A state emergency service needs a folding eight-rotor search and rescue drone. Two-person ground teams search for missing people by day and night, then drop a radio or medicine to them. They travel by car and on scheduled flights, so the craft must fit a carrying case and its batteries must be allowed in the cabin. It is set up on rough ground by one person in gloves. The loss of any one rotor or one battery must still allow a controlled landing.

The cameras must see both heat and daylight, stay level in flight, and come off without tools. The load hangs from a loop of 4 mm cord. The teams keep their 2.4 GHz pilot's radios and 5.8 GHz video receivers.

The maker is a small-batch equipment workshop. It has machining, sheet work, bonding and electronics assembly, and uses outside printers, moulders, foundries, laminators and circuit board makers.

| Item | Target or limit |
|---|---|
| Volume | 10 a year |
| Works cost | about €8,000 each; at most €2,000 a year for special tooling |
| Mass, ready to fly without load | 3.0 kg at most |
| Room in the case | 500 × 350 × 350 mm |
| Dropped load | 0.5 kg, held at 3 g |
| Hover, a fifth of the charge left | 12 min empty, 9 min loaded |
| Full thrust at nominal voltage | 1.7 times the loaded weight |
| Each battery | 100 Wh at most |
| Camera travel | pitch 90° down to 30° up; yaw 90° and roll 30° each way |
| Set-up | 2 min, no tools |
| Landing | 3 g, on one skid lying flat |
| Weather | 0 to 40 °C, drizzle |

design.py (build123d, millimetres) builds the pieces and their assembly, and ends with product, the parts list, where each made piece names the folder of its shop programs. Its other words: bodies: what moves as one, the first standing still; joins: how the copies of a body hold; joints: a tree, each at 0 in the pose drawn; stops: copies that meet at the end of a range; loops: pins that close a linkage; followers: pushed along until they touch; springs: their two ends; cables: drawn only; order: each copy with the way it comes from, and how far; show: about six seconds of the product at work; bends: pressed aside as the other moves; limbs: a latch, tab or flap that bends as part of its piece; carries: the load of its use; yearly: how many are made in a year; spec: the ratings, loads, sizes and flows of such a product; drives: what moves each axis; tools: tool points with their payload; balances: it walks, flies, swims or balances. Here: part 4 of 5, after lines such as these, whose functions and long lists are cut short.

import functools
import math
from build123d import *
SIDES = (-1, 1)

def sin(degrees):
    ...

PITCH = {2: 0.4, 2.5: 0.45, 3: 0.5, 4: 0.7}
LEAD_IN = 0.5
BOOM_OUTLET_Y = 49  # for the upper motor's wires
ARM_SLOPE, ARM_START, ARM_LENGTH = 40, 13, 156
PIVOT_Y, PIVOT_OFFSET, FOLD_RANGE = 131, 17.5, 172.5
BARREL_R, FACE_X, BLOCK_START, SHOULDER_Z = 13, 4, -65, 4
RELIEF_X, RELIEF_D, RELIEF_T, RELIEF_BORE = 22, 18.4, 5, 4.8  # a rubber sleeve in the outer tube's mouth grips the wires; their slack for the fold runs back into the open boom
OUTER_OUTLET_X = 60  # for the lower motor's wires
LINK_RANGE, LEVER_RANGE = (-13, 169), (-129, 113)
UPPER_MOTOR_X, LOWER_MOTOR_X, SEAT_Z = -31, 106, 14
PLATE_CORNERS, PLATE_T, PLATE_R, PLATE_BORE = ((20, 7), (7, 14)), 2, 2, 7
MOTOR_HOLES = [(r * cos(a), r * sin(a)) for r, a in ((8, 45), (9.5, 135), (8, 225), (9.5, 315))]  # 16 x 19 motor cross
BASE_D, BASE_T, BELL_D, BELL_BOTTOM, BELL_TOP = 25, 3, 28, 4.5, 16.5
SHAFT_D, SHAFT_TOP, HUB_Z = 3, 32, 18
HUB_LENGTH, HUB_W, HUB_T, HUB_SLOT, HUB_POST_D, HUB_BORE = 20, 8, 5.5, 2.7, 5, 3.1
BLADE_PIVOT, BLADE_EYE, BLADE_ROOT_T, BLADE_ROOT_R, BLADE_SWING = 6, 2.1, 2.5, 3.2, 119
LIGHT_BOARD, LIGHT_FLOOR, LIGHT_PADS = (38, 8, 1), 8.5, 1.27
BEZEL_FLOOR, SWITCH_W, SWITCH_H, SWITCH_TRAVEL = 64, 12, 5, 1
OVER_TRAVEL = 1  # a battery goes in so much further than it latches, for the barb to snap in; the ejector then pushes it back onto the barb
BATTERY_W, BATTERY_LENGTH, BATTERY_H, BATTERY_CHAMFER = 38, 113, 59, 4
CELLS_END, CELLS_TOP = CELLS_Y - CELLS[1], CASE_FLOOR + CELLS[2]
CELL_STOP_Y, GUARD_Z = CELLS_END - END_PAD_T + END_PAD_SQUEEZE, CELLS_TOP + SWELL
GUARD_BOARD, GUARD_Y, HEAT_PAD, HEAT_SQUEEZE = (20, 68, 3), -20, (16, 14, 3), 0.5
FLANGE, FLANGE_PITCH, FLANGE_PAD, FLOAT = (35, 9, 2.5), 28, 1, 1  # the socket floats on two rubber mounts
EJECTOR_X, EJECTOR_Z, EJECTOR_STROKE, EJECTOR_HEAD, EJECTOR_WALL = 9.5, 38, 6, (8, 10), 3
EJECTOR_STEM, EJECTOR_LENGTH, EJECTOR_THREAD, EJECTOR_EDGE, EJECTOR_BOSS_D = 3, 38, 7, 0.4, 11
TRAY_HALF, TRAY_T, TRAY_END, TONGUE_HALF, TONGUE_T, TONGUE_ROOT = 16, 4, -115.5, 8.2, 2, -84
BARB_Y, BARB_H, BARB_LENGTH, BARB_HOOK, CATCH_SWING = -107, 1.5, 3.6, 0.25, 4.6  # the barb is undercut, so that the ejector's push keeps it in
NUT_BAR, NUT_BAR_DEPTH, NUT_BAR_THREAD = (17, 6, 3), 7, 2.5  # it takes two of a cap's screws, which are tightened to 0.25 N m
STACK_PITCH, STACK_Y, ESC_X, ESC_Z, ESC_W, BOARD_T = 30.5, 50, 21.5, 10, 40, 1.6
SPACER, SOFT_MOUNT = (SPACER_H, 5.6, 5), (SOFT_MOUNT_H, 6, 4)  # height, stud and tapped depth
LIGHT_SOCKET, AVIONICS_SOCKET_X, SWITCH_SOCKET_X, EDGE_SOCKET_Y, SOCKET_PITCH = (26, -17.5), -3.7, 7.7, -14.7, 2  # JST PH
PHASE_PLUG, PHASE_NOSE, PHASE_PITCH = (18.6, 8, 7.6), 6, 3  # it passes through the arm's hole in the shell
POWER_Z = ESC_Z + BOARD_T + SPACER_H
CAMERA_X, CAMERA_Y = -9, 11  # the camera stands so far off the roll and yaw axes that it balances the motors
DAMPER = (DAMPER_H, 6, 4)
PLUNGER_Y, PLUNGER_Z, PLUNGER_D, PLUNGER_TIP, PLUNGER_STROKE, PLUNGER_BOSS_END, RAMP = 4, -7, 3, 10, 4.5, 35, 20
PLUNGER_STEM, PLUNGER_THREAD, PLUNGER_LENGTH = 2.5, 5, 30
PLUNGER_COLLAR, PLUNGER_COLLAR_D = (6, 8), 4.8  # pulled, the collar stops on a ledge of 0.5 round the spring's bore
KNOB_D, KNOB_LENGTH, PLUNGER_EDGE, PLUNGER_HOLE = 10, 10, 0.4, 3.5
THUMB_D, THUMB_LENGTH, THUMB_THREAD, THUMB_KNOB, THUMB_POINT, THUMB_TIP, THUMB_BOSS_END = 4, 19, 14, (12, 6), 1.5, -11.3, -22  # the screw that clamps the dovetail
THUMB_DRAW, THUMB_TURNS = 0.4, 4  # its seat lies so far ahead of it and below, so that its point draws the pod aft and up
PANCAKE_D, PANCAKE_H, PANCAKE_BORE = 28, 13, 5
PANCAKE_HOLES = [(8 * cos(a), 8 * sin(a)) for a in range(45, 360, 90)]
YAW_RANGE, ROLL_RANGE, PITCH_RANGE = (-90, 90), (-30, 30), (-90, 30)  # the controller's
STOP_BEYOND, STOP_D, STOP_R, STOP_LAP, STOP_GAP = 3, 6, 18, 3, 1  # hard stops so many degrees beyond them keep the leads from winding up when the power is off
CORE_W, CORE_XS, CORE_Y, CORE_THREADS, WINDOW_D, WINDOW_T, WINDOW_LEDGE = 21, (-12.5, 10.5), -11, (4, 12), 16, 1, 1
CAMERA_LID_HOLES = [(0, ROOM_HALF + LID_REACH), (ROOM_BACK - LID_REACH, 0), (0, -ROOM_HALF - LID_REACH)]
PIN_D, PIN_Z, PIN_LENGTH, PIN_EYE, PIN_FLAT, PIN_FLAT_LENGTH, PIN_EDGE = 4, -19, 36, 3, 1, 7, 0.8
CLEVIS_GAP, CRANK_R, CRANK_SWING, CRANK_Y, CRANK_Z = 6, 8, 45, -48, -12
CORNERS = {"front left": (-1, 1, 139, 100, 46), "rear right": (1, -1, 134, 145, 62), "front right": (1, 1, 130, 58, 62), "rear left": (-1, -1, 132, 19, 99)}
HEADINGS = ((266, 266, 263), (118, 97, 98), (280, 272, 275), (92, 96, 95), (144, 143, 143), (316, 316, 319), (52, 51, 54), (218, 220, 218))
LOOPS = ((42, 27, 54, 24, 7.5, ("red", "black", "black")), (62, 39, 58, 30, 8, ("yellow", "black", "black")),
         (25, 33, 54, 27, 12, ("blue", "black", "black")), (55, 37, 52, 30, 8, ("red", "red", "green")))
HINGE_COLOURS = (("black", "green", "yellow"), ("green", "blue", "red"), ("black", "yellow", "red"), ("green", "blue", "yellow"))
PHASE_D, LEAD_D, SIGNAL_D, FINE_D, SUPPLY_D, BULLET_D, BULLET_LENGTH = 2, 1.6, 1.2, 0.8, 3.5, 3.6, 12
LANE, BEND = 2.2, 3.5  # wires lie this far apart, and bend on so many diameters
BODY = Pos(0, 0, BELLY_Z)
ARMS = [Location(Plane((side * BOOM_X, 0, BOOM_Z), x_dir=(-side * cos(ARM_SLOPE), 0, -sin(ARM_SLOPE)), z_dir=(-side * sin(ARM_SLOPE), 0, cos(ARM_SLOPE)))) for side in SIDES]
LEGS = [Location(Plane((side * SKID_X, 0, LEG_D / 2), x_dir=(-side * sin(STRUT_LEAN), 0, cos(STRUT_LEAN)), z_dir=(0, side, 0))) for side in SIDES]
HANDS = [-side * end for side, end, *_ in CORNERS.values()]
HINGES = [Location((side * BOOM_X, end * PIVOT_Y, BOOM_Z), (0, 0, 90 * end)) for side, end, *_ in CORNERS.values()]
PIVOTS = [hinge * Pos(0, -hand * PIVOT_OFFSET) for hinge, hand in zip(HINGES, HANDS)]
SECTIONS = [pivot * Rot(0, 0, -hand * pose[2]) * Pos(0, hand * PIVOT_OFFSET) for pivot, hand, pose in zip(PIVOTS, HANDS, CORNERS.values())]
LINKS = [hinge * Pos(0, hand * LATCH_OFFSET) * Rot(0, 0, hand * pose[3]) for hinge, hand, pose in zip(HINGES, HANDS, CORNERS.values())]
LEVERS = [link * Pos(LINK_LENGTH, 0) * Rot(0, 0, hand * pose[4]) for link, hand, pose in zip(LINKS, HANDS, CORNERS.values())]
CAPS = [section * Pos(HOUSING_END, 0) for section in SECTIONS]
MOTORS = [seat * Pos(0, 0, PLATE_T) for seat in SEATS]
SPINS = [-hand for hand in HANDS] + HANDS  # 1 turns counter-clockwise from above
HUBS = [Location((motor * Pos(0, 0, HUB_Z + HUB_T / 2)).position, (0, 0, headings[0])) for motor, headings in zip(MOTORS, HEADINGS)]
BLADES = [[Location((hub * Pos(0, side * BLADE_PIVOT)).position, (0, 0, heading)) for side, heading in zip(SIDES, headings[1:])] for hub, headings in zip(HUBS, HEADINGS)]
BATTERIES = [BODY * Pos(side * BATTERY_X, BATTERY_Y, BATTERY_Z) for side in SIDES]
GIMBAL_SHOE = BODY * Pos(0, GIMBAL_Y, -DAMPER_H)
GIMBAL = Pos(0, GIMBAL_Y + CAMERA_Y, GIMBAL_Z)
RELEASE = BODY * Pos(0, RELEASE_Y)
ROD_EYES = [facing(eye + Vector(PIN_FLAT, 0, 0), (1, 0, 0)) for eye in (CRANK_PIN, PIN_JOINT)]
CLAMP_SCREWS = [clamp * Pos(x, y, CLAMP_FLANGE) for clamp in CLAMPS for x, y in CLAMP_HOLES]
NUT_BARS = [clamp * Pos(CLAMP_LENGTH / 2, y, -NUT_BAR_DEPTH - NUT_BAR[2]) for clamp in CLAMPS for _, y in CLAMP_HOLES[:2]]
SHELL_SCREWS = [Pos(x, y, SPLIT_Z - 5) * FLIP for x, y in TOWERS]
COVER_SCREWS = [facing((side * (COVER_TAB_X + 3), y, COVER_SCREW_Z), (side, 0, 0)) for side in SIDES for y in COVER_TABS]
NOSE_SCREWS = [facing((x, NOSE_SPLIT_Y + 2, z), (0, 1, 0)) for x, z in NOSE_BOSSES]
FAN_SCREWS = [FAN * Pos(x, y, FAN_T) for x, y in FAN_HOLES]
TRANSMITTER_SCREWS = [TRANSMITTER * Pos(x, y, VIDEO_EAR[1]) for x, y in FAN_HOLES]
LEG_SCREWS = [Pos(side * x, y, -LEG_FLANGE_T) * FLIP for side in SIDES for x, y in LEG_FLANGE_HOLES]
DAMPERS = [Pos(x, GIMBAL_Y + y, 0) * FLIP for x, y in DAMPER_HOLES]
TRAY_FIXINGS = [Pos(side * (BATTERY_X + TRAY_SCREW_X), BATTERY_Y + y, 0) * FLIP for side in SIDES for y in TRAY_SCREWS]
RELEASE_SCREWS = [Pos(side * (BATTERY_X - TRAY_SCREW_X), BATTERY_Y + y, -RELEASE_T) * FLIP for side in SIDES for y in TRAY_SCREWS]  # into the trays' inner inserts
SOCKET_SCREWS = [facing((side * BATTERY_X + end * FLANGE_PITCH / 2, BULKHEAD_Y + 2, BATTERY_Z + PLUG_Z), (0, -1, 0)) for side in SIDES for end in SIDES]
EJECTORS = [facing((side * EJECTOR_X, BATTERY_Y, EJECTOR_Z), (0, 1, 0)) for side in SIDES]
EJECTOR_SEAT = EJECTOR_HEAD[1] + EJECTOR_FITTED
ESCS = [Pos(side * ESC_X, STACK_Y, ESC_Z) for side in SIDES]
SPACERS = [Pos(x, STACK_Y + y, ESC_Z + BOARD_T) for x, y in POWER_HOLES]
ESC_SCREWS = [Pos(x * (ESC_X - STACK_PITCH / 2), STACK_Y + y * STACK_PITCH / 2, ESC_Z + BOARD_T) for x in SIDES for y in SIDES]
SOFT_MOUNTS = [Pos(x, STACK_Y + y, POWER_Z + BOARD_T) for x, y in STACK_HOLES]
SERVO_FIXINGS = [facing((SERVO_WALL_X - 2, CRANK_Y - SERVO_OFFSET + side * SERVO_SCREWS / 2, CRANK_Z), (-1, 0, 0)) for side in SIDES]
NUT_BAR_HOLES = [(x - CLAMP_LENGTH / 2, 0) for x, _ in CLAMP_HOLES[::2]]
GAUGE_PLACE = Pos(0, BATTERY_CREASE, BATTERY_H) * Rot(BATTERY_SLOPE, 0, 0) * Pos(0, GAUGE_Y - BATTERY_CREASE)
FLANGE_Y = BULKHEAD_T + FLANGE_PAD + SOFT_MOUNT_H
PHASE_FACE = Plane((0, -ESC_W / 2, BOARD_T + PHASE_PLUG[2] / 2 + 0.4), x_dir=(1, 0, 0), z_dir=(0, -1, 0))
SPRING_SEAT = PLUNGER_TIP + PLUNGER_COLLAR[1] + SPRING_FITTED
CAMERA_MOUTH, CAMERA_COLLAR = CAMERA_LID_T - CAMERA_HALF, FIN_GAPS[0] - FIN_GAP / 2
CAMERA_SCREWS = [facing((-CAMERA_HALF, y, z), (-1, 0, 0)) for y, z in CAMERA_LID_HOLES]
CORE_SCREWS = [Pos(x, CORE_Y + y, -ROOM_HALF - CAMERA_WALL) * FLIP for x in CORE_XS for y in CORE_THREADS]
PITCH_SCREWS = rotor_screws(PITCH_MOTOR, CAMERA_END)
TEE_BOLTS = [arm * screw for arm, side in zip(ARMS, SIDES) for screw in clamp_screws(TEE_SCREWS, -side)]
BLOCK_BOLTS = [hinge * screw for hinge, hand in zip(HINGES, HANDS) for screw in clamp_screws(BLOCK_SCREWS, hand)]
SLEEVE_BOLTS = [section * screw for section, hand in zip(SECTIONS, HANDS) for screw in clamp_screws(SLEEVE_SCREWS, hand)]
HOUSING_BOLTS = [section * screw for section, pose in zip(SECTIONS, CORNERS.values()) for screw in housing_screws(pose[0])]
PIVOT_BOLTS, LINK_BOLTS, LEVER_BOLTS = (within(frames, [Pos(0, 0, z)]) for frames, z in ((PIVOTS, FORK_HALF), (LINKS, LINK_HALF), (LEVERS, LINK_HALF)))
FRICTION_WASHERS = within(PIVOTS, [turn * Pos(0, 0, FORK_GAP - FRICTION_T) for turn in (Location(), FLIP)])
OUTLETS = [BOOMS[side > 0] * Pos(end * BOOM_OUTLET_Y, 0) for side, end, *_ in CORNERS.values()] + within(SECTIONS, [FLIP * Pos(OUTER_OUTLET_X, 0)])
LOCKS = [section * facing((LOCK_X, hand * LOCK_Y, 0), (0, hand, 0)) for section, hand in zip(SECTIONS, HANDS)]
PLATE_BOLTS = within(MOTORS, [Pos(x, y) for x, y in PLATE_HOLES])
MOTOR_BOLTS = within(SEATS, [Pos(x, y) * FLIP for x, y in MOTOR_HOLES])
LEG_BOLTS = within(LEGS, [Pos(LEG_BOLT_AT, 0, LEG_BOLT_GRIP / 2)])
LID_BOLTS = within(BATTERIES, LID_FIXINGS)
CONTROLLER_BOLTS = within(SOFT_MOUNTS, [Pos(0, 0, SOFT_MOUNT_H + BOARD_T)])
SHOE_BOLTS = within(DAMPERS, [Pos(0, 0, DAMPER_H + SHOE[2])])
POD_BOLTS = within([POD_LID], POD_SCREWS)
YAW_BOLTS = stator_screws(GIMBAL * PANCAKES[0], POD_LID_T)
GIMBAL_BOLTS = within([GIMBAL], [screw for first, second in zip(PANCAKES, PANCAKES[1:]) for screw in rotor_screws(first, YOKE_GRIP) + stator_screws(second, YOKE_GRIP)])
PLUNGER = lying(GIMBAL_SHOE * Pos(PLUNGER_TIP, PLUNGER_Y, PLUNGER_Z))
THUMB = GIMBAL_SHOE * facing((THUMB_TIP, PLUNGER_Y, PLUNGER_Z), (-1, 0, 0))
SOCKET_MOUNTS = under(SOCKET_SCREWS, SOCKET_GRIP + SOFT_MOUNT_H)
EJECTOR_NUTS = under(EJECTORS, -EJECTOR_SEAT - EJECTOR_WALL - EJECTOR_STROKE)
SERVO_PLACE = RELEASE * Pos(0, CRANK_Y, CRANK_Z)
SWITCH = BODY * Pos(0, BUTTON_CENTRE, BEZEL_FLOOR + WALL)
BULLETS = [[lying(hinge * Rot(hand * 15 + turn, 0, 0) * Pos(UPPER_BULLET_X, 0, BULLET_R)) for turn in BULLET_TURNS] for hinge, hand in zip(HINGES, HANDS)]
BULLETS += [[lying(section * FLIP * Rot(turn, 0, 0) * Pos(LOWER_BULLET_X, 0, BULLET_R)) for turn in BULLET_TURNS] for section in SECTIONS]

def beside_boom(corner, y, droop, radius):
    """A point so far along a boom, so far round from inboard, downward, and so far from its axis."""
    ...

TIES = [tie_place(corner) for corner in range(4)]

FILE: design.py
# ---------------------------------------------------------------- the product

WHITE, BLACK, ORANGE, BLUE, ANODISED = "#d9d9d6 paint", "#1e1f20 plastic", "#f07a22 paint", "#2b3a52 paint", "#1a1a1c anodised"
LIGHT_ANODISED = "#c4c6c8 anodised"
MOTOR = "brushless outrunner motor 2208, 750 rpm/V, 25 V 250 W"
GIMBAL_MOTOR = "hollow-shaft gimbal motor 2208 with encoder, 22 V 5 W"
SERVO_NAME = "metal-gear micro servo with horn, 5 V 3 W"
SWITCH_NAME = "latching push switch 12 x 12, sealed IP67, 30 V 1 A"


def made(folder, material="PA12", finish=BLACK, **more):
    return {"folder": folder, "material": material, "finish": finish, **more}


def carbon(folder):
    return made(folder, "phenolic laminate", "#2a2b2d plastic")  # roll-wrapped carbon fibre tube


def unit(name, finish, grams, **more):
    return {"bought": name, "finish": finish, "grams": grams, **more}


def standard(name, finish, *pieces):
    return {piece: {"bought": name, "finish": finish} for piece in pieces}


def thread(d, start, end, male=False):
    return {"male": male, "d": d, "pitch": PITCH[d], "from": list(start), "to": list(end)}


def stud_threads(height, stud, depth):
    return [thread(3, (0, 0, 0), (0, 0, -stud), True), thread(3, (0, 0, height), (0, 0, height - depth))]


CORE_TAPS = [thread(2, (0, y, -CORE_W / 2), (0, y, 4 - CORE_W / 2)) for y in CORE_THREADS]
PIECES = {
    "Lower shell": made("lower_shell", finish=BLUE),
    "Body shell": made("body_shell", finish=WHITE),
    "Nose cover": made("nose_cover", finish=WHITE),
    "Top cover": made("top_cover", finish=WHITE),
    "Chassis": made("chassis"),
    "Button bezel": made("button_bezel", finish="#77787a paint"),
    "Arming button": made("arming_button", finish=WHITE),
    "Vent filter": made("vent_filter", "foam", "black foam"),
    "Inlet filter": made("inlet_filter", "foam", "black foam"),
    "Button seal": made("button_seal", "rubber EPDM", "black rubber"),
    "Arm clamp": made("arm_clamp", "aluminium 6061-T6", ANODISED),
    "Arm dowel": made("arm_dowel", "stainless steel 303", "stainless steel"),
    "Nut bar": made("nut_bar", "stainless steel 304", "stainless steel", threads=[thread(NUT_BAR_THREAD, (x, y, NUT_BAR[2]), (x, y, 0)) for x, y in NUT_BAR_HOLES]),
    "Main arm": carbon("main_arm"),
    "Boom": carbon("boom"),
    "Outer tube": carbon("outer_tube"),
    "Strut": carbon("strut"),
    "Skid": carbon("skid"),
    "Arm collar": made("arm_collar", finish="#55575a paint"),
    "T-joint": made("t_joint", finish=ORANGE),
    "Boom liner": made("boom_liner"),
    "Leg bridge": made("leg_bridge"),
    "Skid tee": made("skid_tee"),
    "Strut plug": made("strut_plug"),
    "Strut collar": made("strut_collar", finish=ORANGE),
    "Hinge block A": made("hinge_block"),
    "Hinge block B": made("hinge_block_b"),
    "Hinge sleeve A": made("hinge_sleeve"),
    "Hinge sleeve B": made("hinge_sleeve_b"),
    "Hinge bush": made("hinge_bush", "brass C360", "brass"),
    "Friction washer": made("friction_washer", "rubber EPDM", "black rubber"),
    "Latch pad": made("latch_pad", "rubber EPDM", "black rubber"),
    "Latch link": made("latch_link"),
    "Latch lever": made("latch_lever"),
    "Tip housing": made("tip_housing"),
    "Front cap": made("tip_cap", finish="#1e1f20 paint"),
    "Rear cap": made("tip_cap", finish=ORANGE),
    "Tip lens": made("tip_lens", "resin", "frosted clear"),
    "Light board": made("light_board", "FR4", "white"),
    "Motor plate": made("motor_plate", "aluminium 6061-T6", ANODISED),
    "Propeller hub": made("propeller_hub", "aluminium 7075-T6", ANODISED),
    "Blade pin": made("blade_pin", "stainless steel 303", "stainless steel"),
    "Battery tray": made("battery_tray", finish="#7d8084 paint"),
    "Battery case": made("battery_case", finish=WHITE),
    "Battery lid": made("battery_lid", finish=WHITE),
    "Ribbed plate": made("ribbed_plate", "aluminium 6061-T6", "#5a5b5f anodised"),
    "Corner pad": made("corner_pad", "rubber EPDM", "black rubber"),
    "End pad": made("end_pad", "foam", "black foam"),
    "Swelling pad": made("swelling_pad", "foam", "black foam"),
    "Ejector": made("ejector", "stainless steel 303", "stainless steel", threads=[thread(3, (0, 0, EJECTOR_LENGTH), (0, 0, EJECTOR_LENGTH - EJECTOR_THREAD), True)]),
    "Ejector spring": made("ejector_spring", "spring steel", "zinc steel"),
    "Power board": made("power_board", "FR4", "green"),
    "Release housing": made("release_housing"),
    "Release pin": made("release_pin", "stainless steel 303", "stainless steel", threads=[thread(2, (PIN_FLAT, 0, PIN_EYE), (-PIN_D / 2, 0, PIN_EYE))]),
    "Release link": made("release_link", "stainless steel 304", "stainless steel"),
    "Link bush": made("link_bush", "brass C360", "brass"),
    "Gimbal shoe": made("gimbal_shoe"),
    "Plunger": made("plunger", "stainless steel 303", "stainless steel", threads=[thread(PLUNGER_STEM, (0, 0, PLUNGER_LENGTH), (0, 0, PLUNGER_LENGTH - PLUNGER_THREAD), True)]),
    "Plunger knob": made("plunger_knob", "aluminium 6061-T6", "#f07a22 anodised", threads=[thread(PLUNGER_STEM, (0, 0, 0), (0, 0, KNOB_LENGTH))]),
    "Plunger spring": made("plunger_spring", "stainless steel 304", "stainless steel"),
    "Thumb screw": made("thumb_screw", "brass C360", "brass", threads=[thread(THUMB_D, (0, 0, 0), (0, 0, THUMB_THREAD), True)]),
    "Gimbal pod": made("gimbal_pod"),
    "Pod lid": made("pod_lid", "acetal (POM)"),
    "Cable sleeve": made("cable_sleeve", "rubber EPDM", "black rubber"),
    "Yaw arm": made("yaw_arm"),
    "Roll arm": made("roll_arm"),
    "Camera housing": made("camera_housing", "aluminium 6061-T6", LIGHT_ANODISED, threads=[thread(2, (CAMERA_MOUTH, y, z), (CAMERA_COLLAR, y, z)) for y, z in CAMERA_LID_HOLES]),
    "Camera lid": made("camera_lid", "aluminium 6061-T6", LIGHT_ANODISED),
    "Motor base": unit(MOTOR, ANODISED, 4, threads=[thread(3, (x, y, 0), (x, y, BASE_T)) for x, y in MOTOR_HOLES]),
    "Motor stator": unit(MOTOR, "copper", 18),
    "Motor bearing": unit(MOTOR, "steel", 0.5),
    "Motor bell": unit(MOTOR, "#161618 paint", 13),
    "Motor shaft": unit(MOTOR, "steel", 2, threads=[thread(3, (0, 0, SHAFT_TOP), (0, 0, HUB_Z + HUB_T - 2), True)]),
    "Blade CCW": unit("folding propeller blade 7 x 4, counter-clockwise", "#2b2c2d plastic", 1.6, material="PA6-GF30"),
    "Blade CW": unit("folding propeller blade 7 x 4, clockwise", "#2b2c2d plastic", 1.6, material="PA6-GF30"),
    "Bullet connector": unit("bullet connector pair 2 mm in clear heat-shrink, 20 A", "gold", 0.9, material="brass C360"),
    "Cable tie": unit("cable tie 2.5", "black plastic", 0.2, material="PA6"),
    "Cell stack": unit("high-energy lithium polymer battery 6S 22.2 V 3000 mAh 15 C, 25 C for 10 s", "silver plastic", 310),
    "Protection board": unit("battery protection board 6S 80 A with balancer, fuse and thermistor", "green plastic", 14),
    "Thermal pad": unit("thermal pad 16 x 14 x 3, 6 W/mK", "grey rubber", 1.5, material="silicone"),
    "Processor pad": unit("self-adhesive thermal pad 30 x 22 x 1, 1.5 W/mK", "grey rubber", 1.3, material="silicone"),
    "Grommet": unit("open grommet for a 9 mm hole in a 2 mm wall", "black rubber", 0.2, material="rubber EPDM"),
    "Lead bush": unit("flanged cable bush for a 7 mm hole, bore 5", "black plastic", 0.1, material="PA6"),
    "Edge grommet": unit("grommet strip for a 1 mm wall, 48 long", "black rubber", 0.2, material="rubber EPDM"),
    "Charge gauge": unit("battery charge indicator, 4 LED, 25 V 0.1 W", "black plastic", 0.5),
    "Battery plug": unit("blind-mate blade connector, 2 pole, female, 80 A, 8 N to mate or part", "black plastic", 4),
    "Battery socket": unit("blind-mate blade connector, 2 pole, male with flange, 80 A", "black plastic", 7,
                           threads=[thread(3, (x, FLANGE_Y, 0), (x, FLANGE_Y + FLANGE[2], 0)) for x in (-FLANGE_PITCH / 2, FLANGE_PITCH / 2)]),
    "Speed controller": unit("four-channel speed controller 4 x 20 A, 35 V, coated, freewheeling (no active braking), with current sensors and limit, XT60 and phase socket", "#1d3557 plastic", 22),
    "Phase plug": unit("latching plug, 12 pole, 3 mm pitch, 12.5 A", "black plastic", 3),
    "Stack plug": unit("XT60PB board connector, female, 60 A", "yellow plastic", 3.5),
    "Flight controller": unit("flight controller with gyro, accelerometer and barometer, 8 motor outputs, 2 status inputs and settable current limit, 5 V 2 W", "#202020 plastic", 9),
    "Satellite receiver": unit("GNSS receiver, 5 V 0.3 W", "#c9b79c plastic", 8),
    "Compass": unit("three-axis compass module, coated, 5 V 0.01 W", "green plastic", 1),
    "Video transmitter": unit("video transmitter 5.8 GHz with heat sink, two switched inputs and antenna, 22 V 2 W", "aluminium", 12),
    "Fan": unit("fan 25 x 25 x 6, 5 V 0.6 W, 1.4 l/s, 55 Pa", "black plastic", 5),
    "Control receiver": unit("control receiver 2.4 GHz with antenna, 5 V 0.3 W", "#202020 plastic", 2),
    "Pilot camera": unit("pilot's camera 14 x 14, 5 V 0.5 W", "black plastic", 4),
    "Switch body": unit(SWITCH_NAME, "black plastic", 1.2),
    "Switch plunger": unit(SWITCH_NAME, "white plastic", 0.2),
    "Board spacer": unit("hexagon spacer M3 x 22, male-female", "aluminium", 1.2, threads=stud_threads(*SPACER)),
    "Soft mount": unit("anti-vibration mount M3, 6 x 8", "black rubber", 0.8, threads=stud_threads(*SOFT_MOUNT)),
    "Socket mount": unit("anti-vibration mount M3, 6 x 8", "black rubber", 0.8, threads=stud_threads(*SOFT_MOUNT)),
    "Gimbal damper": unit("anti-vibration mount M3, 8 x 8", "black rubber", 1.4, threads=stud_threads(*DAMPER)),
    "Servo case": unit(SERVO_NAME, "#202020 plastic", 12),
    "Servo horn": unit(SERVO_NAME, "aluminium", 1.5, threads=[thread(2, (PIN_FLAT, 0, -CRANK_R), (PIN_FLAT - 3, 0, -CRANK_R))]),
    "Gimbal socket": unit("spring contact connector, 8 pin, 2 A, 2 mm travel", "black plastic", 0.6),
    "Gimbal plug": unit("contact pad connector, 8 pin, 2 A", "black plastic", 0.6),
    "Gimbal controller": unit("three-axis gimbal controller with gyro and encoder inputs, 22 V 1 W", "green plastic", 5),
    "Gimbal gyro": unit("gyro and accelerometer module for gimbals, 3.3 V 0.02 W", "green plastic", 0.5),
    "Video processor": unit("video processor and recorder for two cameras, with their 5 V 1 A supply, 22 V 2 W", "green plastic", 8),
    "Gimbal stator": unit(GIMBAL_MOTOR, ANODISED, 20, threads=[thread(2, (x, y, 0), (x, y, 4)) for x, y in PANCAKE_HOLES]),
    "Gimbal rotor": unit(GIMBAL_MOTOR, ANODISED, 14, threads=[thread(2, (x, y, PANCAKE_H), (x, y, PANCAKE_H - 4)) for x, y in PANCAKE_HOLES]),
    "Thermal camera": unit("thermal camera core 640 x 512, 5 V 1 W", "dark grey paint", 22, threads=CORE_TAPS),
    "Daylight camera": unit("4K camera module, 5 V 1.5 W", "black plastic", 18, threads=CORE_TAPS),
    "Thermal window": unit("germanium window 16 x 1", "#3a3346 paint", 1, material="glass"),
    "Daylight window": unit("glass window 16 x 1", "clear", 0.5, material="glass"),
    **standard("ISO4762 M2x4", "blackened steel", "Core screw"),
    **standard("ISO4762 M2x5", "blackened steel", "Nose screw", "Plate screw", "Tray screw", "Lid screw", "Servo screw", "Crank screw", "Pod screw", "Yaw screw", "Pitch screw", "Camera screw",
               "Transmitter screw"),
    **standard("ISO4762 M2x6", "blackened steel", "Cover screw", "Gimbal screw"),
    **standard("ISO4762 M2x8", "blackened steel", "Release screw"),
    **standard("ISO4762 M2x10", "blackened steel", "Fan screw"),
    **standard("ISO4762 M2x12", "blackened steel", "Tee screw", "Block screw", "Sleeve screw", "Housing screw"),
    **standard("ISO4762 M2x20", "blackened steel", "Lever screw"),
    **standard("ISO4762 M2.5x8", "blackened steel", "Shell screw"),
    **standard("ISO4762 M2.5x16", "blackened steel", "Arm screw"),
    **standard("ISO4762 M3x12", "blackened steel", "Leg screw"),
    **standard("ISO4762 M3x30", "blackened steel", "Strut screw"),
    **standard("ISO7380 M3x5", "blackened steel", "Motor screw", "Controller screw", "Socket screw"),
    **standard("ISO7380 M3x6", "blackened steel", "Board screw", "Shoe screw"),
    **standard("ISO7045 M2x20", "stainless steel", "Pivot screw", "Link screw"),
    **standard("ISO4026 M2.5x8", "brass", "Lock screw"),
    **standard("ISO4032 M3", "stainless steel", "Mount nut"),
    **standard("ISO10511 M3", "stainless steel", "Shaft nut", "Ejector nut"),
    **standard("ISO10511 M2", "blackened steel", "Tee nut", "Block nut", "Sleeve nut", "Housing nut", "Pivot nut", "Link nut", "Lever nut"),
    **standard("ISO10511 M3", "blackened steel", "Strut nut"),
    **standard("ISO7089 M3", "stainless steel", "Shaft washer"),
    **standard("INSERT M2x3", "brass", "Cover insert", "Nose insert", "Plate insert", "Tray insert", "Lid insert", "Servo insert", "Pod insert", "Fan insert", "Transmitter insert"),
    **standard("INSERT M2.5x4", "brass", "Shell insert", "Lock insert"),
    **standard("INSERT M3x4", "brass", "Leg insert", "Board insert", "Damper insert"),
    **standard("INSERT M4x6", "brass", "Thumb insert"),
}


def copies(piece, count, group=0):
    """The names of one group of so many copies."""
    return [f"{piece}-{group * count + k + 1}" for k in range(count)]


def one(group, *pieces):
    return [f"{piece}-{group + 1}" for piece in pieces]


def handed(piece, corner):
    return f"{piece} {'AB'[corner // 2]}-{corner % 2 + 1}"


def cap_name(corner):
    return f"{('Front', 'Rear')[corner % 2]} cap-{corner // 2 + 1}"


def blade_names(rotor):
    return copies("Blade CCW" if SPINS[rotor] > 0 else "Blade CW", 2, SPINS[:rotor].count(SPINS[rotor]))


def at(place, x=0.0, y=0.0, z=0.0):
    return [round(v, 4) for v in (place * Pos(x, y, z)).position]


def way(place, x=0.0, y=0.0, z=1.0):
    return [round(v, 6) for v in ((place * Pos(x, y, z)).position - place.position).normalized()]


CORNER_NAMES, BATTERY_NAMES = list(CORNERS), ["left battery", "right battery"]
ROTOR_NAMES = [f"{corner} {level} rotor" for level in ("upper", "lower") for corner in CORNERS]
BLADE_NAMES = [[f"{rotor[:-6]} blade {k}" for k in (1, 2)] for rotor in ROTOR_NAMES]
BLADE_OPENING = [[side * 90 + headings[0] - heading for side, heading in zip(SIDES, headings[1:])] for headings in HEADINGS]
ROTOR_THRUST = 9.5  # newtons at full throttle on full batteries, 15500 rpm and 9 A; on 22.2 V it is 7.7 at 14000 rpm and 7.4 A, and the eight lift about twice the weight with the load
UP, DOWN, AHEAD, ASTERN = [0, 0, 1], [0, 0, -1], [0, 1, 0], [0, -1, 0]


def drive_unit(rotor):
    """What stands still of one drive."""
    return one(rotor, "Motor plate", "Motor base", "Motor stator") + copies("Motor bearing", 2, rotor) + copies("Bullet connector", 3, rotor) + [
        name for piece in ("Motor screw", "Plate screw", "Plate insert") for name in copies(piece, 4, rotor)]


def opened(corner):
    """The latch is swung aside, and the section out."""
    _, _, fold, link_angle, _ = CORNERS[corner]
    return {f"{corner} link": max(0, 60 - link_angle), f"{corner} fold": fold}


BODIES = {"frame": ["Lower shell-1"], "arming button": ["Arming button-1", "Switch plunger-1"]}
JOINTS = [{"name": "arming button", "type": "slide", "on": "frame", "moves": "arming button", "at": at(SWITCH), "axis": DOWN, "range": [0, SWITCH_TRAVEL], "holds_by": ["Switch body-1", "Switch plunger-1"]}]
SPRINGS = [{"copy": "Plunger spring-1", "from": ["frame", at(GIMBAL_SHOE, SPRING_SEAT, PLUNGER_Y, PLUNGER_Z)], "to": ["plunger", at(PLUNGER, z=PLUNGER_COLLAR[1])]}]
STOPS, DRIVES, LIMBS, FOLLOWERS = [], [], [], []
# A section swings out until its face meets the block. The lever's toe then draws into the hook's pad, and its pin goes past centre until its heel lies on the sleeve.
# Folded, the two sections of a side stand tip to tip; one alone folds on until its cap meets the main arm
for c, (corner, (side, _, fold, link_angle, lever_angle)) in enumerate(CORNERS.items()):
    axis, neighbour = [0, 0, HANDS[c]], CORNER_NAMES[3 - c]
    BODIES[f"{corner} section"] = [handed("Hinge sleeve", c), cap_name(c), *one(c, "Outer tube", "Tip housing", "Tip lens", "Light board", "Lock insert", "Lock screw"), *drive_unit(c + 4),
                                   *one(c, "Latch pad", "Cable sleeve"), f"Edge grommet-{c + 5}", *copies("Friction washer", 2, c),
                                   *copies("Sleeve screw", 4, c), *copies("Sleeve nut", 4, c), *copies("Housing screw", 3, c), *copies("Housing nut", 3, c)]
    BODIES[f"{corner} link"] = one(c, "Latch link", "Lever screw", "Lever nut")
    BODIES[f"{corner} lever"] = one(c, "Latch lever")
    JOINTS += [{"name": f"{corner} fold", "type": "hinge", "on": "frame", "moves": f"{corner} section", "at": at(PIVOTS[c]), "axis": axis, "range": [fold - FOLD_RANGE, fold],
                "after": {f"{corner} link": max(0, 60 - link_angle), **opened(neighbour)}, "holds_by": [f"Friction washer-{2 * c + 2}", handed("Hinge block", c)]},
               {"name": f"{corner} link", "type": "hinge", "on": "frame", "moves": f"{corner} link", "at": at(LINKS[c]), "axis": axis, "range": [end - link_angle for end in LINK_RANGE],
                "after": {f"{corner} lever": -lever_angle}, "holds_by": "hand"},
               {"name": f"{corner} lever", "type": "hinge", "on": f"{corner} link", "moves": f"{corner} lever", "at": at(LEVERS[c]), "axis": axis, "range": [end - lever_angle for end in LEVER_RANGE],
                "after": {f"{corner} link": 60 - link_angle}, "holds_by": "hand"}]
    STOPS += [{"joint": f"{corner} fold", "at": fold, "between": [handed("Hinge sleeve", c), handed("Hinge block", c)]},
              {"joint": f"{corner} fold", "at": fold - FOLD_RANGE, "between": [cap_name(c), f"Main arm-{1 + (side > 0)}"]}]
for r, rotor in enumerate(ROTOR_NAMES):
    corner = CORNER_NAMES[r % 4]
    first = opened(corner) if r >= 4 else {}
    BODIES[rotor] = one(r, "Motor bell", "Motor shaft", "Propeller hub", "Shaft washer", "Shaft nut") + copies("Blade pin", 2, r)
    JOINTS.append({"name": rotor, "type": "hinge", "on": f"{corner} section" if r >= 4 else "frame", "moves": rotor, "at": at(MOTORS[r]), "axis": [0, 0, SPINS[r]], "after": first})
    DRIVES.append({"joint": rotor, "by": one(r, "Motor stator", "Motor bell"), "rated": 0.09, "peak": 0.14, "speed": 84000})
    for k, blade in enumerate(BLADE_NAMES[r]):
        BODIES[blade] = [blade_names(r)[k]]
        JOINTS.append({"name": blade, "type": "hinge", "on": rotor, "moves": blade, "at": at(BLADES[r][k]), "axis": UP, "range": [BLADE_OPENING[r][k] + side * BLADE_SWING for side in SIDES],
                       "after": {**first, BLADE_NAMES[r][1 - k]: BLADE_OPENING[r][1 - k]}, "holds_by": "load"})  # spinning flings it out
for b, battery in enumerate(BATTERY_NAMES):
    BODIES[battery] = one(b, "Battery case", "Battery lid", "Ribbed plate", "Charge gauge", "Cell stack", "Swelling pad", "Protection board", "Thermal pad", "Battery plug")
    BODIES[battery] += copies("Corner pad", 4, b) + copies("End pad", 2, b) + copies("Lid screw", 2, b) + copies("Lid insert", 2, b)
    BODIES[f"{battery} ejector"] = one(b, "Ejector", "Ejector nut")
    LIMBS.append({"name": f"{battery} catch", "of": f"Battery tray-{b + 1}", "box": [[-TONGUE_HALF, TRAY_END - 1, -TRAY_T], [TONGUE_HALF, TONGUE_ROOT, BARB_H + 1]],
                  "at": at(BATTERIES[b], 0, TONGUE_ROOT, -TONGUE_T / 2), "axis": [1, 0, 0], "range": [0, CATCH_SWING]})
    JOINTS.append({"name": battery, "type": "slide", "on": "frame", "moves": battery, "at": at(BATTERIES[b]), "axis": ASTERN, "range": [-OVER_TRAVEL, BATTERY_LENGTH + 10], "comes_out": True,
                   "after": {f"{battery} catch": CATCH_SWING}, "holds_by": one(b, "Battery tray", "Battery case")})
    JOINTS.append({"name": f"{battery} ejector", "type": "slide", "on": "frame", "moves": f"{battery} ejector", "at": at(BODY * EJECTORS[b]), "axis": ASTERN, "range": [-OVER_TRAVEL - LEAD_IN, EJECTOR_STROKE]})
    STOPS += [{"joint": battery, "at": -OVER_TRAVEL, "between": [f"Battery lid-{b + 1}", "Chassis-1"]}, {"joint": f"{battery} ejector", "at": EJECTOR_STROKE, "between": [f"Ejector nut-{b + 1}", "Chassis-1"]}]
    FOLLOWERS.append({"joint": f"{battery} ejector", "between": one(b, "Ejector", "Battery lid"), "toward": 1})
    SPRINGS.append({"copy": f"Ejector spring-{b + 1}", "from": ["frame", at(BODY * EJECTORS[b], z=EJECTOR_SEAT)], "to": [f"{battery} ejector", at(BODY * EJECTORS[b], z=EJECTOR_HEAD[1])]})
BODIES.update({
    "plunger": ["Plunger-1", "Plunger knob-1"],
    "thumb screw": ["Thumb screw-1"],
    "gimbal pod": ["Gimbal pod-1", "Gimbal plug-1", "Gimbal controller-1", "Pod lid-1", "Gimbal stator-1", *copies("Pod screw", 4), *copies("Pod insert", 4), *copies("Yaw screw", 4)],
    "yaw arm": ["Yaw arm-1", "Gimbal rotor-1", "Gimbal stator-2", *copies("Gimbal screw", 8)],
    "roll arm": ["Roll arm-1", "Gimbal rotor-2", "Gimbal stator-3", *copies("Gimbal screw", 8, 1)],
    "camera": ["Gimbal rotor-3", *one(0, "Camera housing", "Lead bush", "Camera lid", "Thermal camera", "Daylight camera", "Thermal window", "Daylight window", "Video processor", "Processor pad", "Gimbal gyro"),
               *copies("Pitch screw", 4), *copies("Camera screw", 3), *copies("Core screw", 4)],
    "release crank": one(0, "Servo horn", "Link bush", "Crank screw"),
    "release link": ["Release link-1"],
    "release pin": ["Release pin-1", *one(1, "Link bush", "Crank screw")],
})
PIN_STROKE = 2 * CRANK_R * sin(CRANK_SWING)
JOINTS += [
    {"name": "plunger", "type": "slide", "on": "frame", "moves": "plunger", "at": at(PLUNGER), "axis": [1, 0, 0], "range": [0, PLUNGER_STROKE]},
    {"name": "thumb screw", "type": "screw", "on": "frame", "moves": "thumb screw", "at": at(THUMB), "axis": [-1, 0, 0], "pitch": PITCH[THUMB_D],
     "range": [0, 360 * math.ceil((THUMB_TIP - THUMB_BOSS_END) / PITCH[THUMB_D])], "comes_out": True, "holds_by": ["Thumb screw-1", "Gimbal pod-1"]},
    {"name": "quick release", "type": "slide", "on": "frame", "moves": "gimbal pod", "at": at(GIMBAL_SHOE, z=PLUNGER_Z), "axis": AHEAD, "range": [0, 45], "comes_out": True,
     "after": {"thumb screw": 360 * THUMB_TURNS, "plunger": PLUNGER_STROKE}, "holds_by": ["Plunger-1", "Gimbal pod-1"]},
    {"name": "gimbal yaw", "type": "hinge", "on": "gimbal pod", "moves": "yaw arm", "at": at(GIMBAL, y=-CAMERA_Y), "axis": UP, "range": list(YAW_RANGE)},
    {"name": "gimbal roll", "type": "hinge", "on": "yaw arm", "moves": "roll arm", "at": at(GIMBAL), "axis": AHEAD, "range": list(ROLL_RANGE)},
    {"name": "gimbal pitch", "type": "hinge", "on": "roll arm", "moves": "camera", "at": at(GIMBAL), "axis": [1, 0, 0], "range": list(PITCH_RANGE)},
    {"name": "release servo", "type": "hinge", "on": "frame", "moves": "release crank", "at": at(SERVO_PLACE), "axis": [-1, 0, 0], "range": [0, 2 * CRANK_SWING]},
    {"name": "release link", "type": "hinge", "on": "release crank", "moves": "release link", "at": at(RELEASE * ROD_EYES[0]), "axis": [1, 0, 0]},
    {"name": "release pin", "type": "slide", "on": "frame", "moves": "release pin", "at": at(RELEASE, z=PIN_Z), "axis": ASTERN, "range": [0, PIN_STROKE]},
]
STOPS += [{"joint": "quick release", "at": 0, "between": ["Gimbal pod-1", "Gimbal shoe-1"]}, {"joint": "plunger", "at": 0, "between": ["Plunger knob-1", "Gimbal shoe-1"]},
          {"joint": "plunger", "at": PLUNGER_STROKE, "between": ["Plunger-1", "Gimbal shoe-1"]}, {"joint": "thumb screw", "at": 0, "between": ["Thumb screw-1", "Gimbal pod-1"]}]
STOPS += [{"joint": f"gimbal {axis}", "at": end + side * STOP_BEYOND, "between": one(0, *pieces)}
          for axis, ends, *pieces in (("yaw", YAW_RANGE, "Yaw arm", "Gimbal pod"), ("roll", ROLL_RANGE, "Roll arm", "Yaw arm"), ("pitch", PITCH_RANGE, "Camera housing", "Roll arm"))
          for side, end in zip(SIDES, ends)]
DRIVES += [{"joint": f"gimbal {axis}", "by": one(k, "Gimbal stator", "Gimbal rotor"), "rated": 0.03, "peak": 0.05, "speed": 120} for k, axis in enumerate(("yaw", "roll", "pitch"))]
DRIVES.append({"joint": "release servo", "by": ["Servo case-1", "Servo horn-1"], "rated": 0.1, "peak": 0.2, "speed": 500})


def joined(how, host, *names):
    return [[name, host, how] for name in names]

# Inserts are set with heat, not pressed cold
# Screws in inserts, motors, mounts, the camera and the release, the mounts' nuts and the plunger's knob go in with threadlocker
# A motor shaft's collar is serrated, and bites into the hub under the lock nut; it is drawn plain
JOINS = [
    *joined("press", "Chassis-1", *copies("Leg insert", 8), *copies("Board insert", 8), *copies("Damper insert", 4), *copies("Transmitter insert", 4)),
    *joined("press", "Body shell-1", *copies("Shell insert", 4), *copies("Nose insert", 2, 1)),
    *joined("press", "Lower shell-1", *copies("Nose insert", 2)),
    *joined("press", "Top cover-1", *copies("Cover insert", 4)),
    *joined("press", "Release housing-1", *copies("Servo insert", 2)),
    *joined("press", "Gimbal pod-1", *copies("Pod insert", 4)),
    *joined("press", "Camera housing-1", "Lead bush-1"),
    *joined("press", "Nose cover-1", *copies("Fan insert", 4)),
    *joined("glue", "Lower shell-1", *copies("Vent filter", 2)),
    *joined("glue", "Chassis-1", *one(0, "Satellite receiver", "Control receiver")),  # on foam tape, which peels off
    *joined("glue", "Button bezel-1", "Top cover-1", "Switch body-1", "Button seal-1"),
    *joined("glue", "Nose cover-1", "Pilot camera-1", "Inlet filter-1"),
    *joined("glue", "Processor pad-1", "Video processor-1", "Camera housing-1"),
    *joined("solder", "Power board-1", *copies("Stack plug", 2)),
    *joined("glue", "Gimbal pod-1", "Gimbal plug-1", "Gimbal controller-1"),
    *joined("glue", "Camera housing-1", "Thermal window-1", "Daylight window-1", "Gimbal gyro-1"),
    ["Arming button-1", "Switch plunger-1", "glue"], ["Compass-1", "Skid tee-2", "glue"], ["Gimbal socket-1", "Gimbal shoe-1", "glue"], ["Thumb insert-1", "Gimbal shoe-1", "press"],
]
for s in range(2):  # a main arm is bonded and then clamped in its T-joint; at the body it is clamped between saddle and cap, and held by the cap's dowel
    JOINS += [*joined("glue", f"T-joint-{s + 1}", *one(s, "Boom", "Boom liner", "Main arm")), *joined("clamp", f"Main arm-{s + 1}", "Chassis-1", *one(s, "Arm clamp", "T-joint")),
              *joined("glue", f"Skid tee-{s + 1}", *one(s, "Skid", "Strut")), *joined("glue", f"Strut-{s + 1}", f"Strut plug-{s + 1}", *copies("Strut collar", 2, s)),
              *joined("press", f"Battery tray-{s + 1}", *copies("Tray insert", 4, s)), *joined("press", f"Battery case-{s + 1}", *copies("Lid insert", 2, s)),
              *joined("glue", f"Battery case-{s + 1}", *copies("Corner pad", 4, s), *one(s, "Ribbed plate", "Charge gauge", "Battery lid")),
              *joined("glue", f"Battery lid-{s + 1}", f"Battery plug-{s + 1}", f"End pad-{2 * s + 1}"), *joined("glue", f"Protection board-{s + 1}", *one(s, "Swelling pad", "Thermal pad")),
              *joined("glue", f"Cell stack-{s + 1}", f"Swelling pad-{s + 1}", *copies("End pad", 2, s)),
              one(s, "Arm collar", "Main arm") + ["glue"], one(s, "Arm dowel", "Arm clamp") + ["press"], one(s, "Phase plug", "Speed controller") + ["press"]]
for c in range(4):
    boom_name = f"Boom-{(CORNERS[CORNER_NAMES[c]][0] + 3) // 2}"
    JOINS += [one(c, "Cable sleeve", "Outer tube") + ["press"], *joined("glue", handed("Hinge sleeve", c), f"Latch pad-{c + 1}", *copies("Friction washer", 2, c))]
    JOINS += [[boom_name, handed("Hinge block", c), "clamp"], [f"Outer tube-{c + 1}", handed("Hinge sleeve", c), "clamp"],
              *joined("clamp", f"Tip housing-{c + 1}", f"Outer tube-{c + 1}", cap_name(c)), *joined("glue", cap_name(c), *one(c, "Tip lens", "Light board")),
              *joined("press", handed("Hinge block", c), *copies("Plate insert", 4, c)), *joined("press", f"Tip housing-{c + 1}", *copies("Plate insert", 4, c + 4)),
              [f"Lock insert-{c + 1}", handed("Hinge sleeve", c), "press"]]
for r in range(8):
    JOINS += joined("press", f"Propeller hub-{r + 1}", *copies("Blade pin", 2, r))


def put(names, source=None, travel=40, **more):
    return {"put": [names] if isinstance(names, str) else names, **({"from": source, "travel": travel} if source else {}), **more}


def fit(piece, places, count=None, group=0, travel=15, sense=1):
    """Steps that bring one group of screws, nuts or inserts in along their axes."""
    count, steps = count or len(places), {}
    for name, place in zip(copies(piece, count, group), places[group * count:]):
        steps.setdefault(tuple(way(place, z=sense)), []).append(name)
    return [put(names, list(source), travel) for source, names in steps.items()]


def bolt(name, places, count=None, group=0, travel=26):
    return fit(f"{name} screw", places, count, group, travel) + fit(f"{name} nut", places, count, group, 10, -1)


def aside(name, steps, source=None, travel=40, **more):
    """A group that is built aside and then put in."""
    return [{"group": name, "steps": steps}, put(f"@{name}", source, travel, **more)]


def mount_drive(r):
    outward, names = way(MOTORS[r]), blade_names(r)
    motor = [put(one(r, "Motor base", "Motor stator", "Motor bell", "Motor shaft") + copies("Motor bearing", 2, r)), put(f"Motor plate-{r + 1}", way(MOTORS[r], z=-1), 10), *fit("Motor screw", MOTOR_BOLTS, 4, r)]
    propeller = [put(f"Propeller hub-{r + 1}"), *(put(name, way(HUBS[r], 0, side, 0), 25) for name, side in zip(names, SIDES)), put(copies("Blade pin", 2, r), way(MOTORS[r], z=-1), 8)]
    return [*aside(f"motor {r + 1}", motor, outward, 20), *fit("Plate screw", PLATE_BOLTS, 4, r, 25), put(copies("Bullet connector", 3, r), outward, 15),
            *aside(f"propeller {r + 1}", propeller, outward, 25), put(f"Shaft washer-{r + 1}", outward, 12), put(f"Shaft nut-{r + 1}", outward, 12)]


def outer_section(c):
    outward = way(SECTIONS[c], 1, 0, 0)
    cap = [put(cap_name(c)), put(f"Light board-{c + 1}", outward, 15), put(f"Tip lens-{c + 1}", outward, 10)]
    housing = [put(f"Tip housing-{c + 1}"), *fit("Plate insert", PLATE_BOLTS, 4, c + 4)]
    return [put(handed("Hinge sleeve", c)), *fit("Lock insert", LOCKS, 1, c), put(f"Latch pad-{c + 1}", outward, 10), put(f"Outer tube-{c + 1}", outward, 55),
            put(f"Cable sleeve-{c + 1}", way(SECTIONS[c], -1, 0, 0), 30), *fit("Edge grommet", OUTLETS, 1, c + 4), *fit("Lock screw", LOCKS, 1, c), *bolt("Sleeve", SLEEVE_BOLTS, 4, c),
            *aside(f"housing {c + 1}", housing, outward, 45), *aside(f"cap {c + 1}", cap, outward, 15), *bolt("Housing", HOUSING_BOLTS, 3, c), *mount_drive(c + 4),
            put(f"Hinge bush-{c + 1}", UP, 25), *fit("Friction washer", FRICTION_WASHERS, 2, c, 5)]


ORDER = [put("Lower shell-1"), put("Grommet-1", DOWN, 8), put(copies("Vent filter", 2), ASTERN, 10), put(copies("Nose insert", 2), AHEAD, 10)]
for s in range(2):
    ORDER += aside(f"tray {s + 1}", [put(f"Battery tray-{s + 1}"), put(copies("Tray insert", 4, s), DOWN, 10)], UP, 40)
ORDER += fit("Tray screw", TRAY_FIXINGS)
ORDER += aside("chassis", [put("Chassis-1"), *fit("Leg insert", LEG_SCREWS), *fit("Damper insert", DAMPERS), *fit("Board insert", ESC_SCREWS + SPACERS),
                           *fit("Transmitter insert", TRANSMITTER_SCREWS),
                           *(put(name, AHEAD if bar.position.Y > 0 else ASTERN, 12) for name, bar in zip(copies("Nut bar", 4), NUT_BARS)),
                           put(copies("Ejector spring", 2), ASTERN, 30), put(copies("Ejector", 2), ASTERN, 45), *fit("Ejector nut", EJECTOR_NUTS)], UP, 40)
ORDER += [put("Leg bridge-1", DOWN, 20), *fit("Leg screw", LEG_SCREWS)]
ORDER += aside("body shell", [put("Body shell-1"), *fit("Shell insert", SHELL_SCREWS), put(copies("Nose insert", 2, 1), AHEAD, 30)], UP, 60) + fit("Shell screw", SHELL_SCREWS, travel=35)
for s in range(2):
    up_strut, down_leg, down_arm = way(LEGS[s], 1, 0, 0), way(LEGS[s], -1, 0, 0), way(ARMS[s], 1, 0, 0)
    leg = [put(f"Skid tee-{s + 1}"), put(f"Skid-{s + 1}", AHEAD, 135), *[put("Compass-1", up_strut, 35)] * s, put(f"Strut-{s + 1}", up_strut, 40), put(f"Strut plug-{s + 1}", up_strut, 35),
           *(put(name, up_strut, 115) for name in copies("Strut collar", 2, s))]
    ORDER += aside(f"leg {s + 1}", leg, down_leg, 35) + bolt("Strut", LEG_BOLTS, 1, s, 36)
    arm = [put(f"T-joint-{s + 1}"), put(f"Boom-{s + 1}", AHEAD, 160), put(f"Boom liner-{s + 1}", down_arm, 45), put(f"Main arm-{s + 1}", down_arm, 40), *bolt("Tee", TEE_BOLTS, 2, s),
           put(f"Arm collar-{s + 1}", down_arm, 70)]
    ORDER += aside(f"arm {s + 1}", arm, way(ARMS[s], -1, 0, 0), 60)  # its harness is drawn through boom and liner before the main arm is bonded
    ORDER += aside(f"arm clamp {s + 1}", [put(f"Arm clamp-{s + 1}"), put(f"Arm dowel-{s + 1}", way(ARMS[s]), 8)], path=[[12 * v for v in way(ARMS[s])], [0, 3, 0], [43 * v for v in way(ARMS[s])]])
    ORDER += fit("Arm screw", CLAMP_SCREWS, 4, s, 50)
for s in range(2):
    ORDER += aside(f"socket {s + 1}", [put(f"Battery socket-{s + 1}"), *fit("Socket mount", SOCKET_MOUNTS, 2, s)], path=[[0, 25, 0], [0, 0, 30]])
ORDER += fit("Socket screw", SOCKET_SCREWS)
ORDER += [put(copies("Speed controller", 2), path=[[0, 0, 20], [0, -8, 0], [0, 0, 50]]), put(copies("Board screw", 4), UP, 65), *fit("Board spacer", SPACERS, travel=70),
          *(put(name, path=[[0, -7, 0], [-9 * side, 0, 0], [0, 0, 9], [0, 9, 0], [0, 0, 50]]) for name, side in zip(copies("Phase plug", 2), SIDES))]
ORDER += aside("power board", [put("Power board-1"), put(copies("Stack plug", 2), DOWN, 10), *fit("Soft mount", SOFT_MOUNTS), *fit("Mount nut", SOFT_MOUNTS, sense=-1)], UP, 45)
ORDER += [put(copies("Board screw", 4, 1), UP, 40), put("Flight controller-1", UP, 30), *fit("Controller screw", CONTROLLER_BOLTS, travel=30),
          put("Satellite receiver-1", UP, 20), put(["Video transmitter-1", "Control receiver-1"], AHEAD, 40), *fit("Transmitter screw", TRANSMITTER_SCREWS, travel=25)]
ORDER += aside("nose", [put("Nose cover-1"), *fit("Fan insert", FAN_SCREWS), put(["Pilot camera-1", "Inlet filter-1"], ASTERN, 30), put("Fan-1", ASTERN, 20), *fit("Fan screw", FAN_SCREWS)], AHEAD, 30)
ORDER += fit("Nose screw", NOSE_SCREWS, travel=25)
ORDER += aside("release", [put("Release housing-1"), *fit("Servo insert", SERVO_FIXINGS), put("Release pin-1", ASTERN, 70), put(["Servo case-1", "Servo horn-1"], DOWN, 25),
                           *fit("Servo screw", SERVO_FIXINGS, travel=25), *fit("Link bush", ROD_EYES), put("Release link-1", [1, 0, 0], 15), *fit("Crank screw", ROD_EYES)], DOWN, 20) + fit("Release screw", RELEASE_SCREWS, travel=30)
ORDER += aside("top cover", [put("Top cover-1"), *fit("Cover insert", COVER_SCREWS), put("Button bezel-1", DOWN, 20),
                             put(["Switch body-1", "Switch plunger-1"], UP, 25), put("Button seal-1", UP, 15), put("Arming button-1", UP, 15)], UP, 30)
ORDER += fit("Cover screw", COVER_SCREWS, travel=20)
for c in range(4):
    block = [put(handed("Hinge block", c)), *fit("Plate insert", PLATE_BOLTS, 4, c)]
    ORDER += fit("Edge grommet", OUTLETS, 1, c) + aside(f"block {c + 1}", block, way(HINGES[c], 1, 0, 0), 70) + bolt("Block", BLOCK_BOLTS, 4, c)
    ORDER += aside(f"section {c + 1}", outer_section(c), path=[[10 * v for v in way(HINGES[c], 0.5, -HANDS[c], 0)], [0, 0, 90]]) + bolt("Pivot", PIVOT_BOLTS, 1, c)
    latch = [put(f"Latch link-{c + 1}"), put(f"Latch lever-{c + 1}", way(LINKS[c], 1, 0, 0), 20), *bolt("Lever", LEVER_BOLTS, 1, c)]
    ORDER += aside(f"latch {c + 1}", latch, way(LINKS[c], 1, 0, 0), 15) + bolt("Link", LINK_BOLTS, 1, c) + mount_drive(c)
ORDER += [put(copies("Cable tie", 4), in_place="tied"), *fit("Gimbal damper", DAMPERS)]
ORDER += aside("shoe", [put("Gimbal shoe-1"), put("Gimbal socket-1", ASTERN, 10), put("Plunger spring-1", [-1, 0, 0], 65),
                        put("Plunger-1", [-1, 0, 0], 70), put("Plunger knob-1", [1, 0, 0], 10), put("Thumb insert-1", [-1, 0, 0], 10)], DOWN, 15) + fit("Shoe screw", SHOE_BOLTS)
HOUSING_GROUP = [put("Camera housing-1"), put("Lead bush-1", [-1, 0, 0], 55), put(["Thermal window-1", "Daylight window-1"], AHEAD, 5)]
CAMERA_STEPS = [*fit("Pitch screw", PITCH_SCREWS, travel=60), put("Gimbal gyro-1", path=[[0, 2, 0], [-55, 0, 0]]),
                *aside("processor", [put("Video processor-1"), put("Processor pad-1", UP, 5)], path=[[0, 0, -2], [-45, 0, 0]]),
                put("Daylight camera-1", [-1, 0, 0], 55), put("Thermal camera-1", [-1, 0, 0], 30), *fit("Core screw", CORE_SCREWS), put("Camera lid-1", [-1, 0, 0], 10), *fit("Camera screw", CAMERA_SCREWS)]
POD_GROUP = [put("Gimbal pod-1"), *fit("Pod insert", POD_BOLTS), put("Gimbal plug-1", ASTERN, 15), put("Gimbal controller-1", DOWN, 15)]
ORDER += aside("gimbal", [
    put("Pod lid-1"), put(one(0, "Gimbal stator", "Gimbal rotor"), DOWN, 10), *fit("Yaw screw", YAW_BOLTS), *aside("pod", POD_GROUP, UP, 15), *fit("Pod screw", POD_BOLTS),
    put("Yaw arm-1", DOWN, 15), *fit("Gimbal screw", GIMBAL_BOLTS, 4, 0), put(one(1, "Gimbal stator", "Gimbal rotor"), AHEAD, 20), *fit("Gimbal screw", GIMBAL_BOLTS, 4, 1),
    put("Roll arm-1", AHEAD, 20), *fit("Gimbal screw", GIMBAL_BOLTS, 4, 2), put(one(2, "Gimbal stator", "Gimbal rotor"), [-1, 0, 0], 20), *fit("Gimbal screw", GIMBAL_BOLTS, 4, 3),
    *aside("camera housing", HOUSING_GROUP, [-1, 0, 0], 20), *CAMERA_STEPS,
], AHEAD, 90, **{"aside": {name: [PLUNGER_STROKE, 0, 0] for name in BODIES["plunger"]}}) + [put("Thumb screw-1", [-1, 0, 0], 15)]
for b in range(2):  # cells, board and lid are wired on the bench and slide in as one; the gauge's lead is then fetched out through its slot and plugged
    lid = [put(f"Battery lid-{b + 1}"), put(f"Battery plug-{b + 1}", AHEAD, 15), put(f"End pad-{2 * b + 1}", ASTERN, 10)]
    cells = [put(f"Cell stack-{b + 1}"), put(f"End pad-{2 * b + 2}", ASTERN, 10), put(f"Swelling pad-{b + 1}", UP, 10), put(f"Protection board-{b + 1}", UP, 10), *aside(f"lid {b + 1}", lid, AHEAD, 15)]
    ORDER += aside(BATTERY_NAMES[b], [
        put(f"Battery case-{b + 1}"), *fit("Lid insert", LID_BOLTS, 2, b), put(copies("Corner pad", 4, b), ASTERN, 5), *aside(f"cells {b + 1}", cells, AHEAD, 105), *fit("Lid screw", LID_BOLTS, 2, b),
        put(f"Charge gauge-{b + 1}", way(GAUGE_PLACE), 8), put(f"Thermal pad-{b + 1}", UP, 10), put(f"Ribbed plate-{b + 1}", UP, 8),
    ], ASTERN, BATTERY_LENGTH + 15)


def unfolded(side):
    return {f"{corner} fold": pose[2] for corner, pose in CORNERS.items() if pose[0] == side}


def latches(link, lever):
    return {f"{corner} {joint}": angle - pose[k] for corner, pose in CORNERS.items() for joint, angle, k in (("link", link, 3), ("lever", lever, 4))}


SHOW = [
    {"move": latches(70, 70), "seconds": 0.3},
    {"move": unfolded(-1), "seconds": 0.9},
    {"move": unfolded(1), "seconds": 0.9},
    {"move": latches(20, 70), "seconds": 0.3},
    {"move": latches(15, 41), "seconds": 0.12},
    {"move": latches(8.8, 22), "seconds": 0.08},
    {"move": latches(0, 0), "seconds": 0.15},
    {"move": {blade: opening for names, openings in zip(BLADE_NAMES, BLADE_OPENING) for blade, opening in zip(names, openings)}, "seconds": 0.7},
    {"light": True, "seconds": 0.1},
    {"move": {**{rotor: 1080 for rotor in ROTOR_NAMES}, "gimbal yaw": 50, "gimbal roll": 15, "gimbal pitch": -35}, "seconds": 1.4, "steady": True},
    {"move": {**{rotor: 2160 for rotor in ROTOR_NAMES}, "gimbal yaw": -40, "gimbal roll": -15, "gimbal pitch": -90, "release servo": 2 * CRANK_SWING}, "seconds": 1.4, "steady": True},
]


# ---------------------------------------------------------------- wiring

INSULATION = {"red": "#b3202c rubber", "blue": "#3d5a9e rubber", "green": "#1f6b5c rubber", "yellow": "#c9ac1e rubber", "cream": "#d9c48a rubber", "black": "black rubber"}


def on(place, *points):
    return [(place * Pos(*point)).position for point in points]


def wire(d, colour, *runs):
    """Each run is a body and the corners of the wire's way on it; from one run to the next it hangs free."""
    through = []
    for body, corners in runs:
        legs = [b - a for a, b in zip(corners, corners[1:])]
        ways = [leg.normalized() for leg in legs]
        wants = [0, *(BEND * d * math.tan(math.radians(a.get_angle(b)) / 2) for a, b in zip(ways, ways[1:])), 0]
        shares = [1, *(min(1, leg.length / max(a + b, 1e-6)) for leg, a, b in zip(legs, wants, wants[1:])), 1]
        cuts = [want * min(a, b) for want, a, b in zip(wants, shares, shares[1:])]
        for k, heading in enumerate(ways):
            ends = [corners[k] + heading * cuts[k], corners[k + 1] - heading * cuts[k + 1]]
            if (ends[1] - ends[0]).length < 0.5:
                ends = [ends[0 if k == 0 else 1]]
            through += [[body, [round(v, 2) for v in end], [round(v, 4) for v in heading]] for end in ends]
    return {"d": d, "finish": INSULATION[colour], "through": through}


def lead(d, *runs):
    """A red and a black wire side by side."""
    pair = []
    for colour, pole in (("red", -1), ("black", 1)):
        shift = Vector(1, 1, 1) * (pole * 0.36 * d)
        shifted = [(body, [corner + shift for corner in corners]) for body, corners in runs]
        for corners, end, before in ((shifted[0][1], 0, 1), (shifted[-1][1], -1, -2)):
            heading = (corners[end] - corners[before]).normalized()
            corners[end] = corners[end] - heading * shift.dot(heading)
        pair.append(wire(d, colour, *shifted))
    return pair


def arm_lane(corner, across, up, depth):
    """From the body up a main arm, and round into the boom."""
    side, end, *_ = CORNERS[CORNER_NAMES[corner]]
    return on(ARMS[side > 0], (ARM_START + ARM_LENGTH + 7 + across, -side * end * across, up), (depth, -side * end * across, up), (depth, -side * end * BOOM_OUTLET_Y, up))


def from_controller(corner, row, k, lane):
    """From one of a phase plug's twelve poles to the foot of the arm."""
    side, end, *_ = CORNERS[CORNER_NAMES[corner]]
    x, z = side * (k - 1 - 1.5 * end) * PHASE_PITCH, (row - 0.5) * PHASE_PITCH
    return on(BODY * ESCS[side > 0] * PHASE_FACE.location, (x, z, PHASE_PLUG[1]), (x, z, PHASE_PLUG[1] + 2.5)) + lane


def over_hinge(corner, inside, packed, spread, onward):
    """The two runs of a wire that crosses a fold: loose in the boom, packed in the outer tube's sleeve."""
    packed, spread = ((y * HANDS[corner], z) for y, z in (packed, spread))
    fixed = on(HINGES[corner], (UPPER_MOTOR_X, *spread), (-2, *spread))
    folding = on(SECTIONS[corner], (5, *spread), (8, *spread), (RELIEF_X - 4.5, *packed), (RELIEF_X + 7, *packed))
    return ("frame", inside + fixed), (f"{CORNER_NAMES[corner]} section", folding + onward)


def upper_phase(corner, k):
    """Out of the boom, through the tied loop of spare wire, and up to its connector."""
    *_, length, half, colours = LOOPS[corner]
    x, half, length, hand = (1 - k) * LANE, half - k * (half - 6.5) / 2, length - k, HANDS[corner]
    lane = arm_lane(corner, 1.5 * LANE, x, -LANE)
    lane.append(lane[-1] + Plane(ARMS[CORNERS[CORNER_NAMES[corner]][0] > 0]).x_dir * (BARREL_R + LANE))
    loop = on(TIES[corner], *((x, hand * y, z) for y, z in ((1, 2), (half, length - 12), (half, length), (-half, length), (-half, length - 12), (-1, 2), (-1, -6))))
    bullet = on(BULLETS[corner][2 - k if hand < 0 else k], (0, 0, -BULLET_LENGTH / 2 - 9 - x), (0, 0, -BULLET_LENGTH / 2))
    return wire(PHASE_D, colours[k], ("frame", from_controller(corner, 0, k, lane) + loop + [beside_boom(corner, BOOM_OUTLET_Y - 2 - x, -2, 15.5)] + bullet))


def lower_phase(corner, k):
    across = (k - 1) * LANE
    inside = from_controller(corner, 1, k, arm_lane(corner, 0.5 * LANE, -across, -2 * LANE))
    bullet = on(BULLETS[corner + 4][k], (0, 0, -BULLET_LENGTH / 2 - 5), (0, 0, -BULLET_LENGTH / 2))
    outlet = on(SECTIONS[corner], (OUTER_OUTLET_X - 5, (k - 1) * 1.2, -5))
    return wire(PHASE_D, HINGE_COLOURS[corner][k], *over_hinge(corner, inside, ((-1, 0.58), (1, 0.58), (0, -1.15))[k], (across - 1, -across), outlet + bullet))


def motor_lead(rotor, k):
    bullet = on(BULLETS[rotor][k], (0, 0, BULLET_LENGTH / 2), (0, 0, BULLET_LENGTH / 2 + 2.2))
    motor = on(MOTORS[rotor], *((-x, (1 - k) * LEAD_D, BASE_T / 2) for x in (PLATE_CORNERS[0][0] + (rotor < 4) * 3, BASE_D / 2 - 0.1)))
    return wire(LEAD_D, "black", (f"{CORNER_NAMES[rotor - 4]} section" if rotor >= 4 else "frame", bullet + motor))


def light_wire(corner, pole):
    side, end, *_ = CORNERS[CORNER_NAMES[corner]]
    x, y = side * LIGHT_SOCKET[0] + (end + pole / 2) * SOCKET_PITCH, STACK_Y + LIGHT_SOCKET[1]
    start = on(BODY, (x, y, POWER_Z + BOARD_T), (x, y, 46), (x - side * 11, 19, 46), (x - side * 11, 19, 23))
    pads = on(CAPS[corner], (-60, 0, 3 - pole), (-30, 0, -pole * LIGHT_PADS), (LIGHT_FLOOR, 0, -pole * LIGHT_PADS))
    return wire(SIGNAL_D, "cream" if pole < 0 else "black", *over_hinge(corner, start + arm_lane(corner, 3 + 0.7 * pole, 2 * LANE, 0), ((0, 1.83), (-1.58, -0.92))[pole > 0], (-4, 3 - 0.8 * pole), pads))


GUARD_END, GUARD_LEVEL = GUARD_Y - GUARD_BOARD[1], GUARD_Z + GUARD_BOARD[2] / 2


def from_cells(b, thickness, colour, x):
    """A flat lead from the top of a cell stack to the end of its protection board."""
    return wire(thickness, colour, (BATTERY_NAMES[b], on(BATTERIES[b], (x, GUARD_END - 8, CELLS_TOP), (x, GUARD_END - 8, GUARD_LEVEL), (x, GUARD_END, GUARD_LEVEL))))
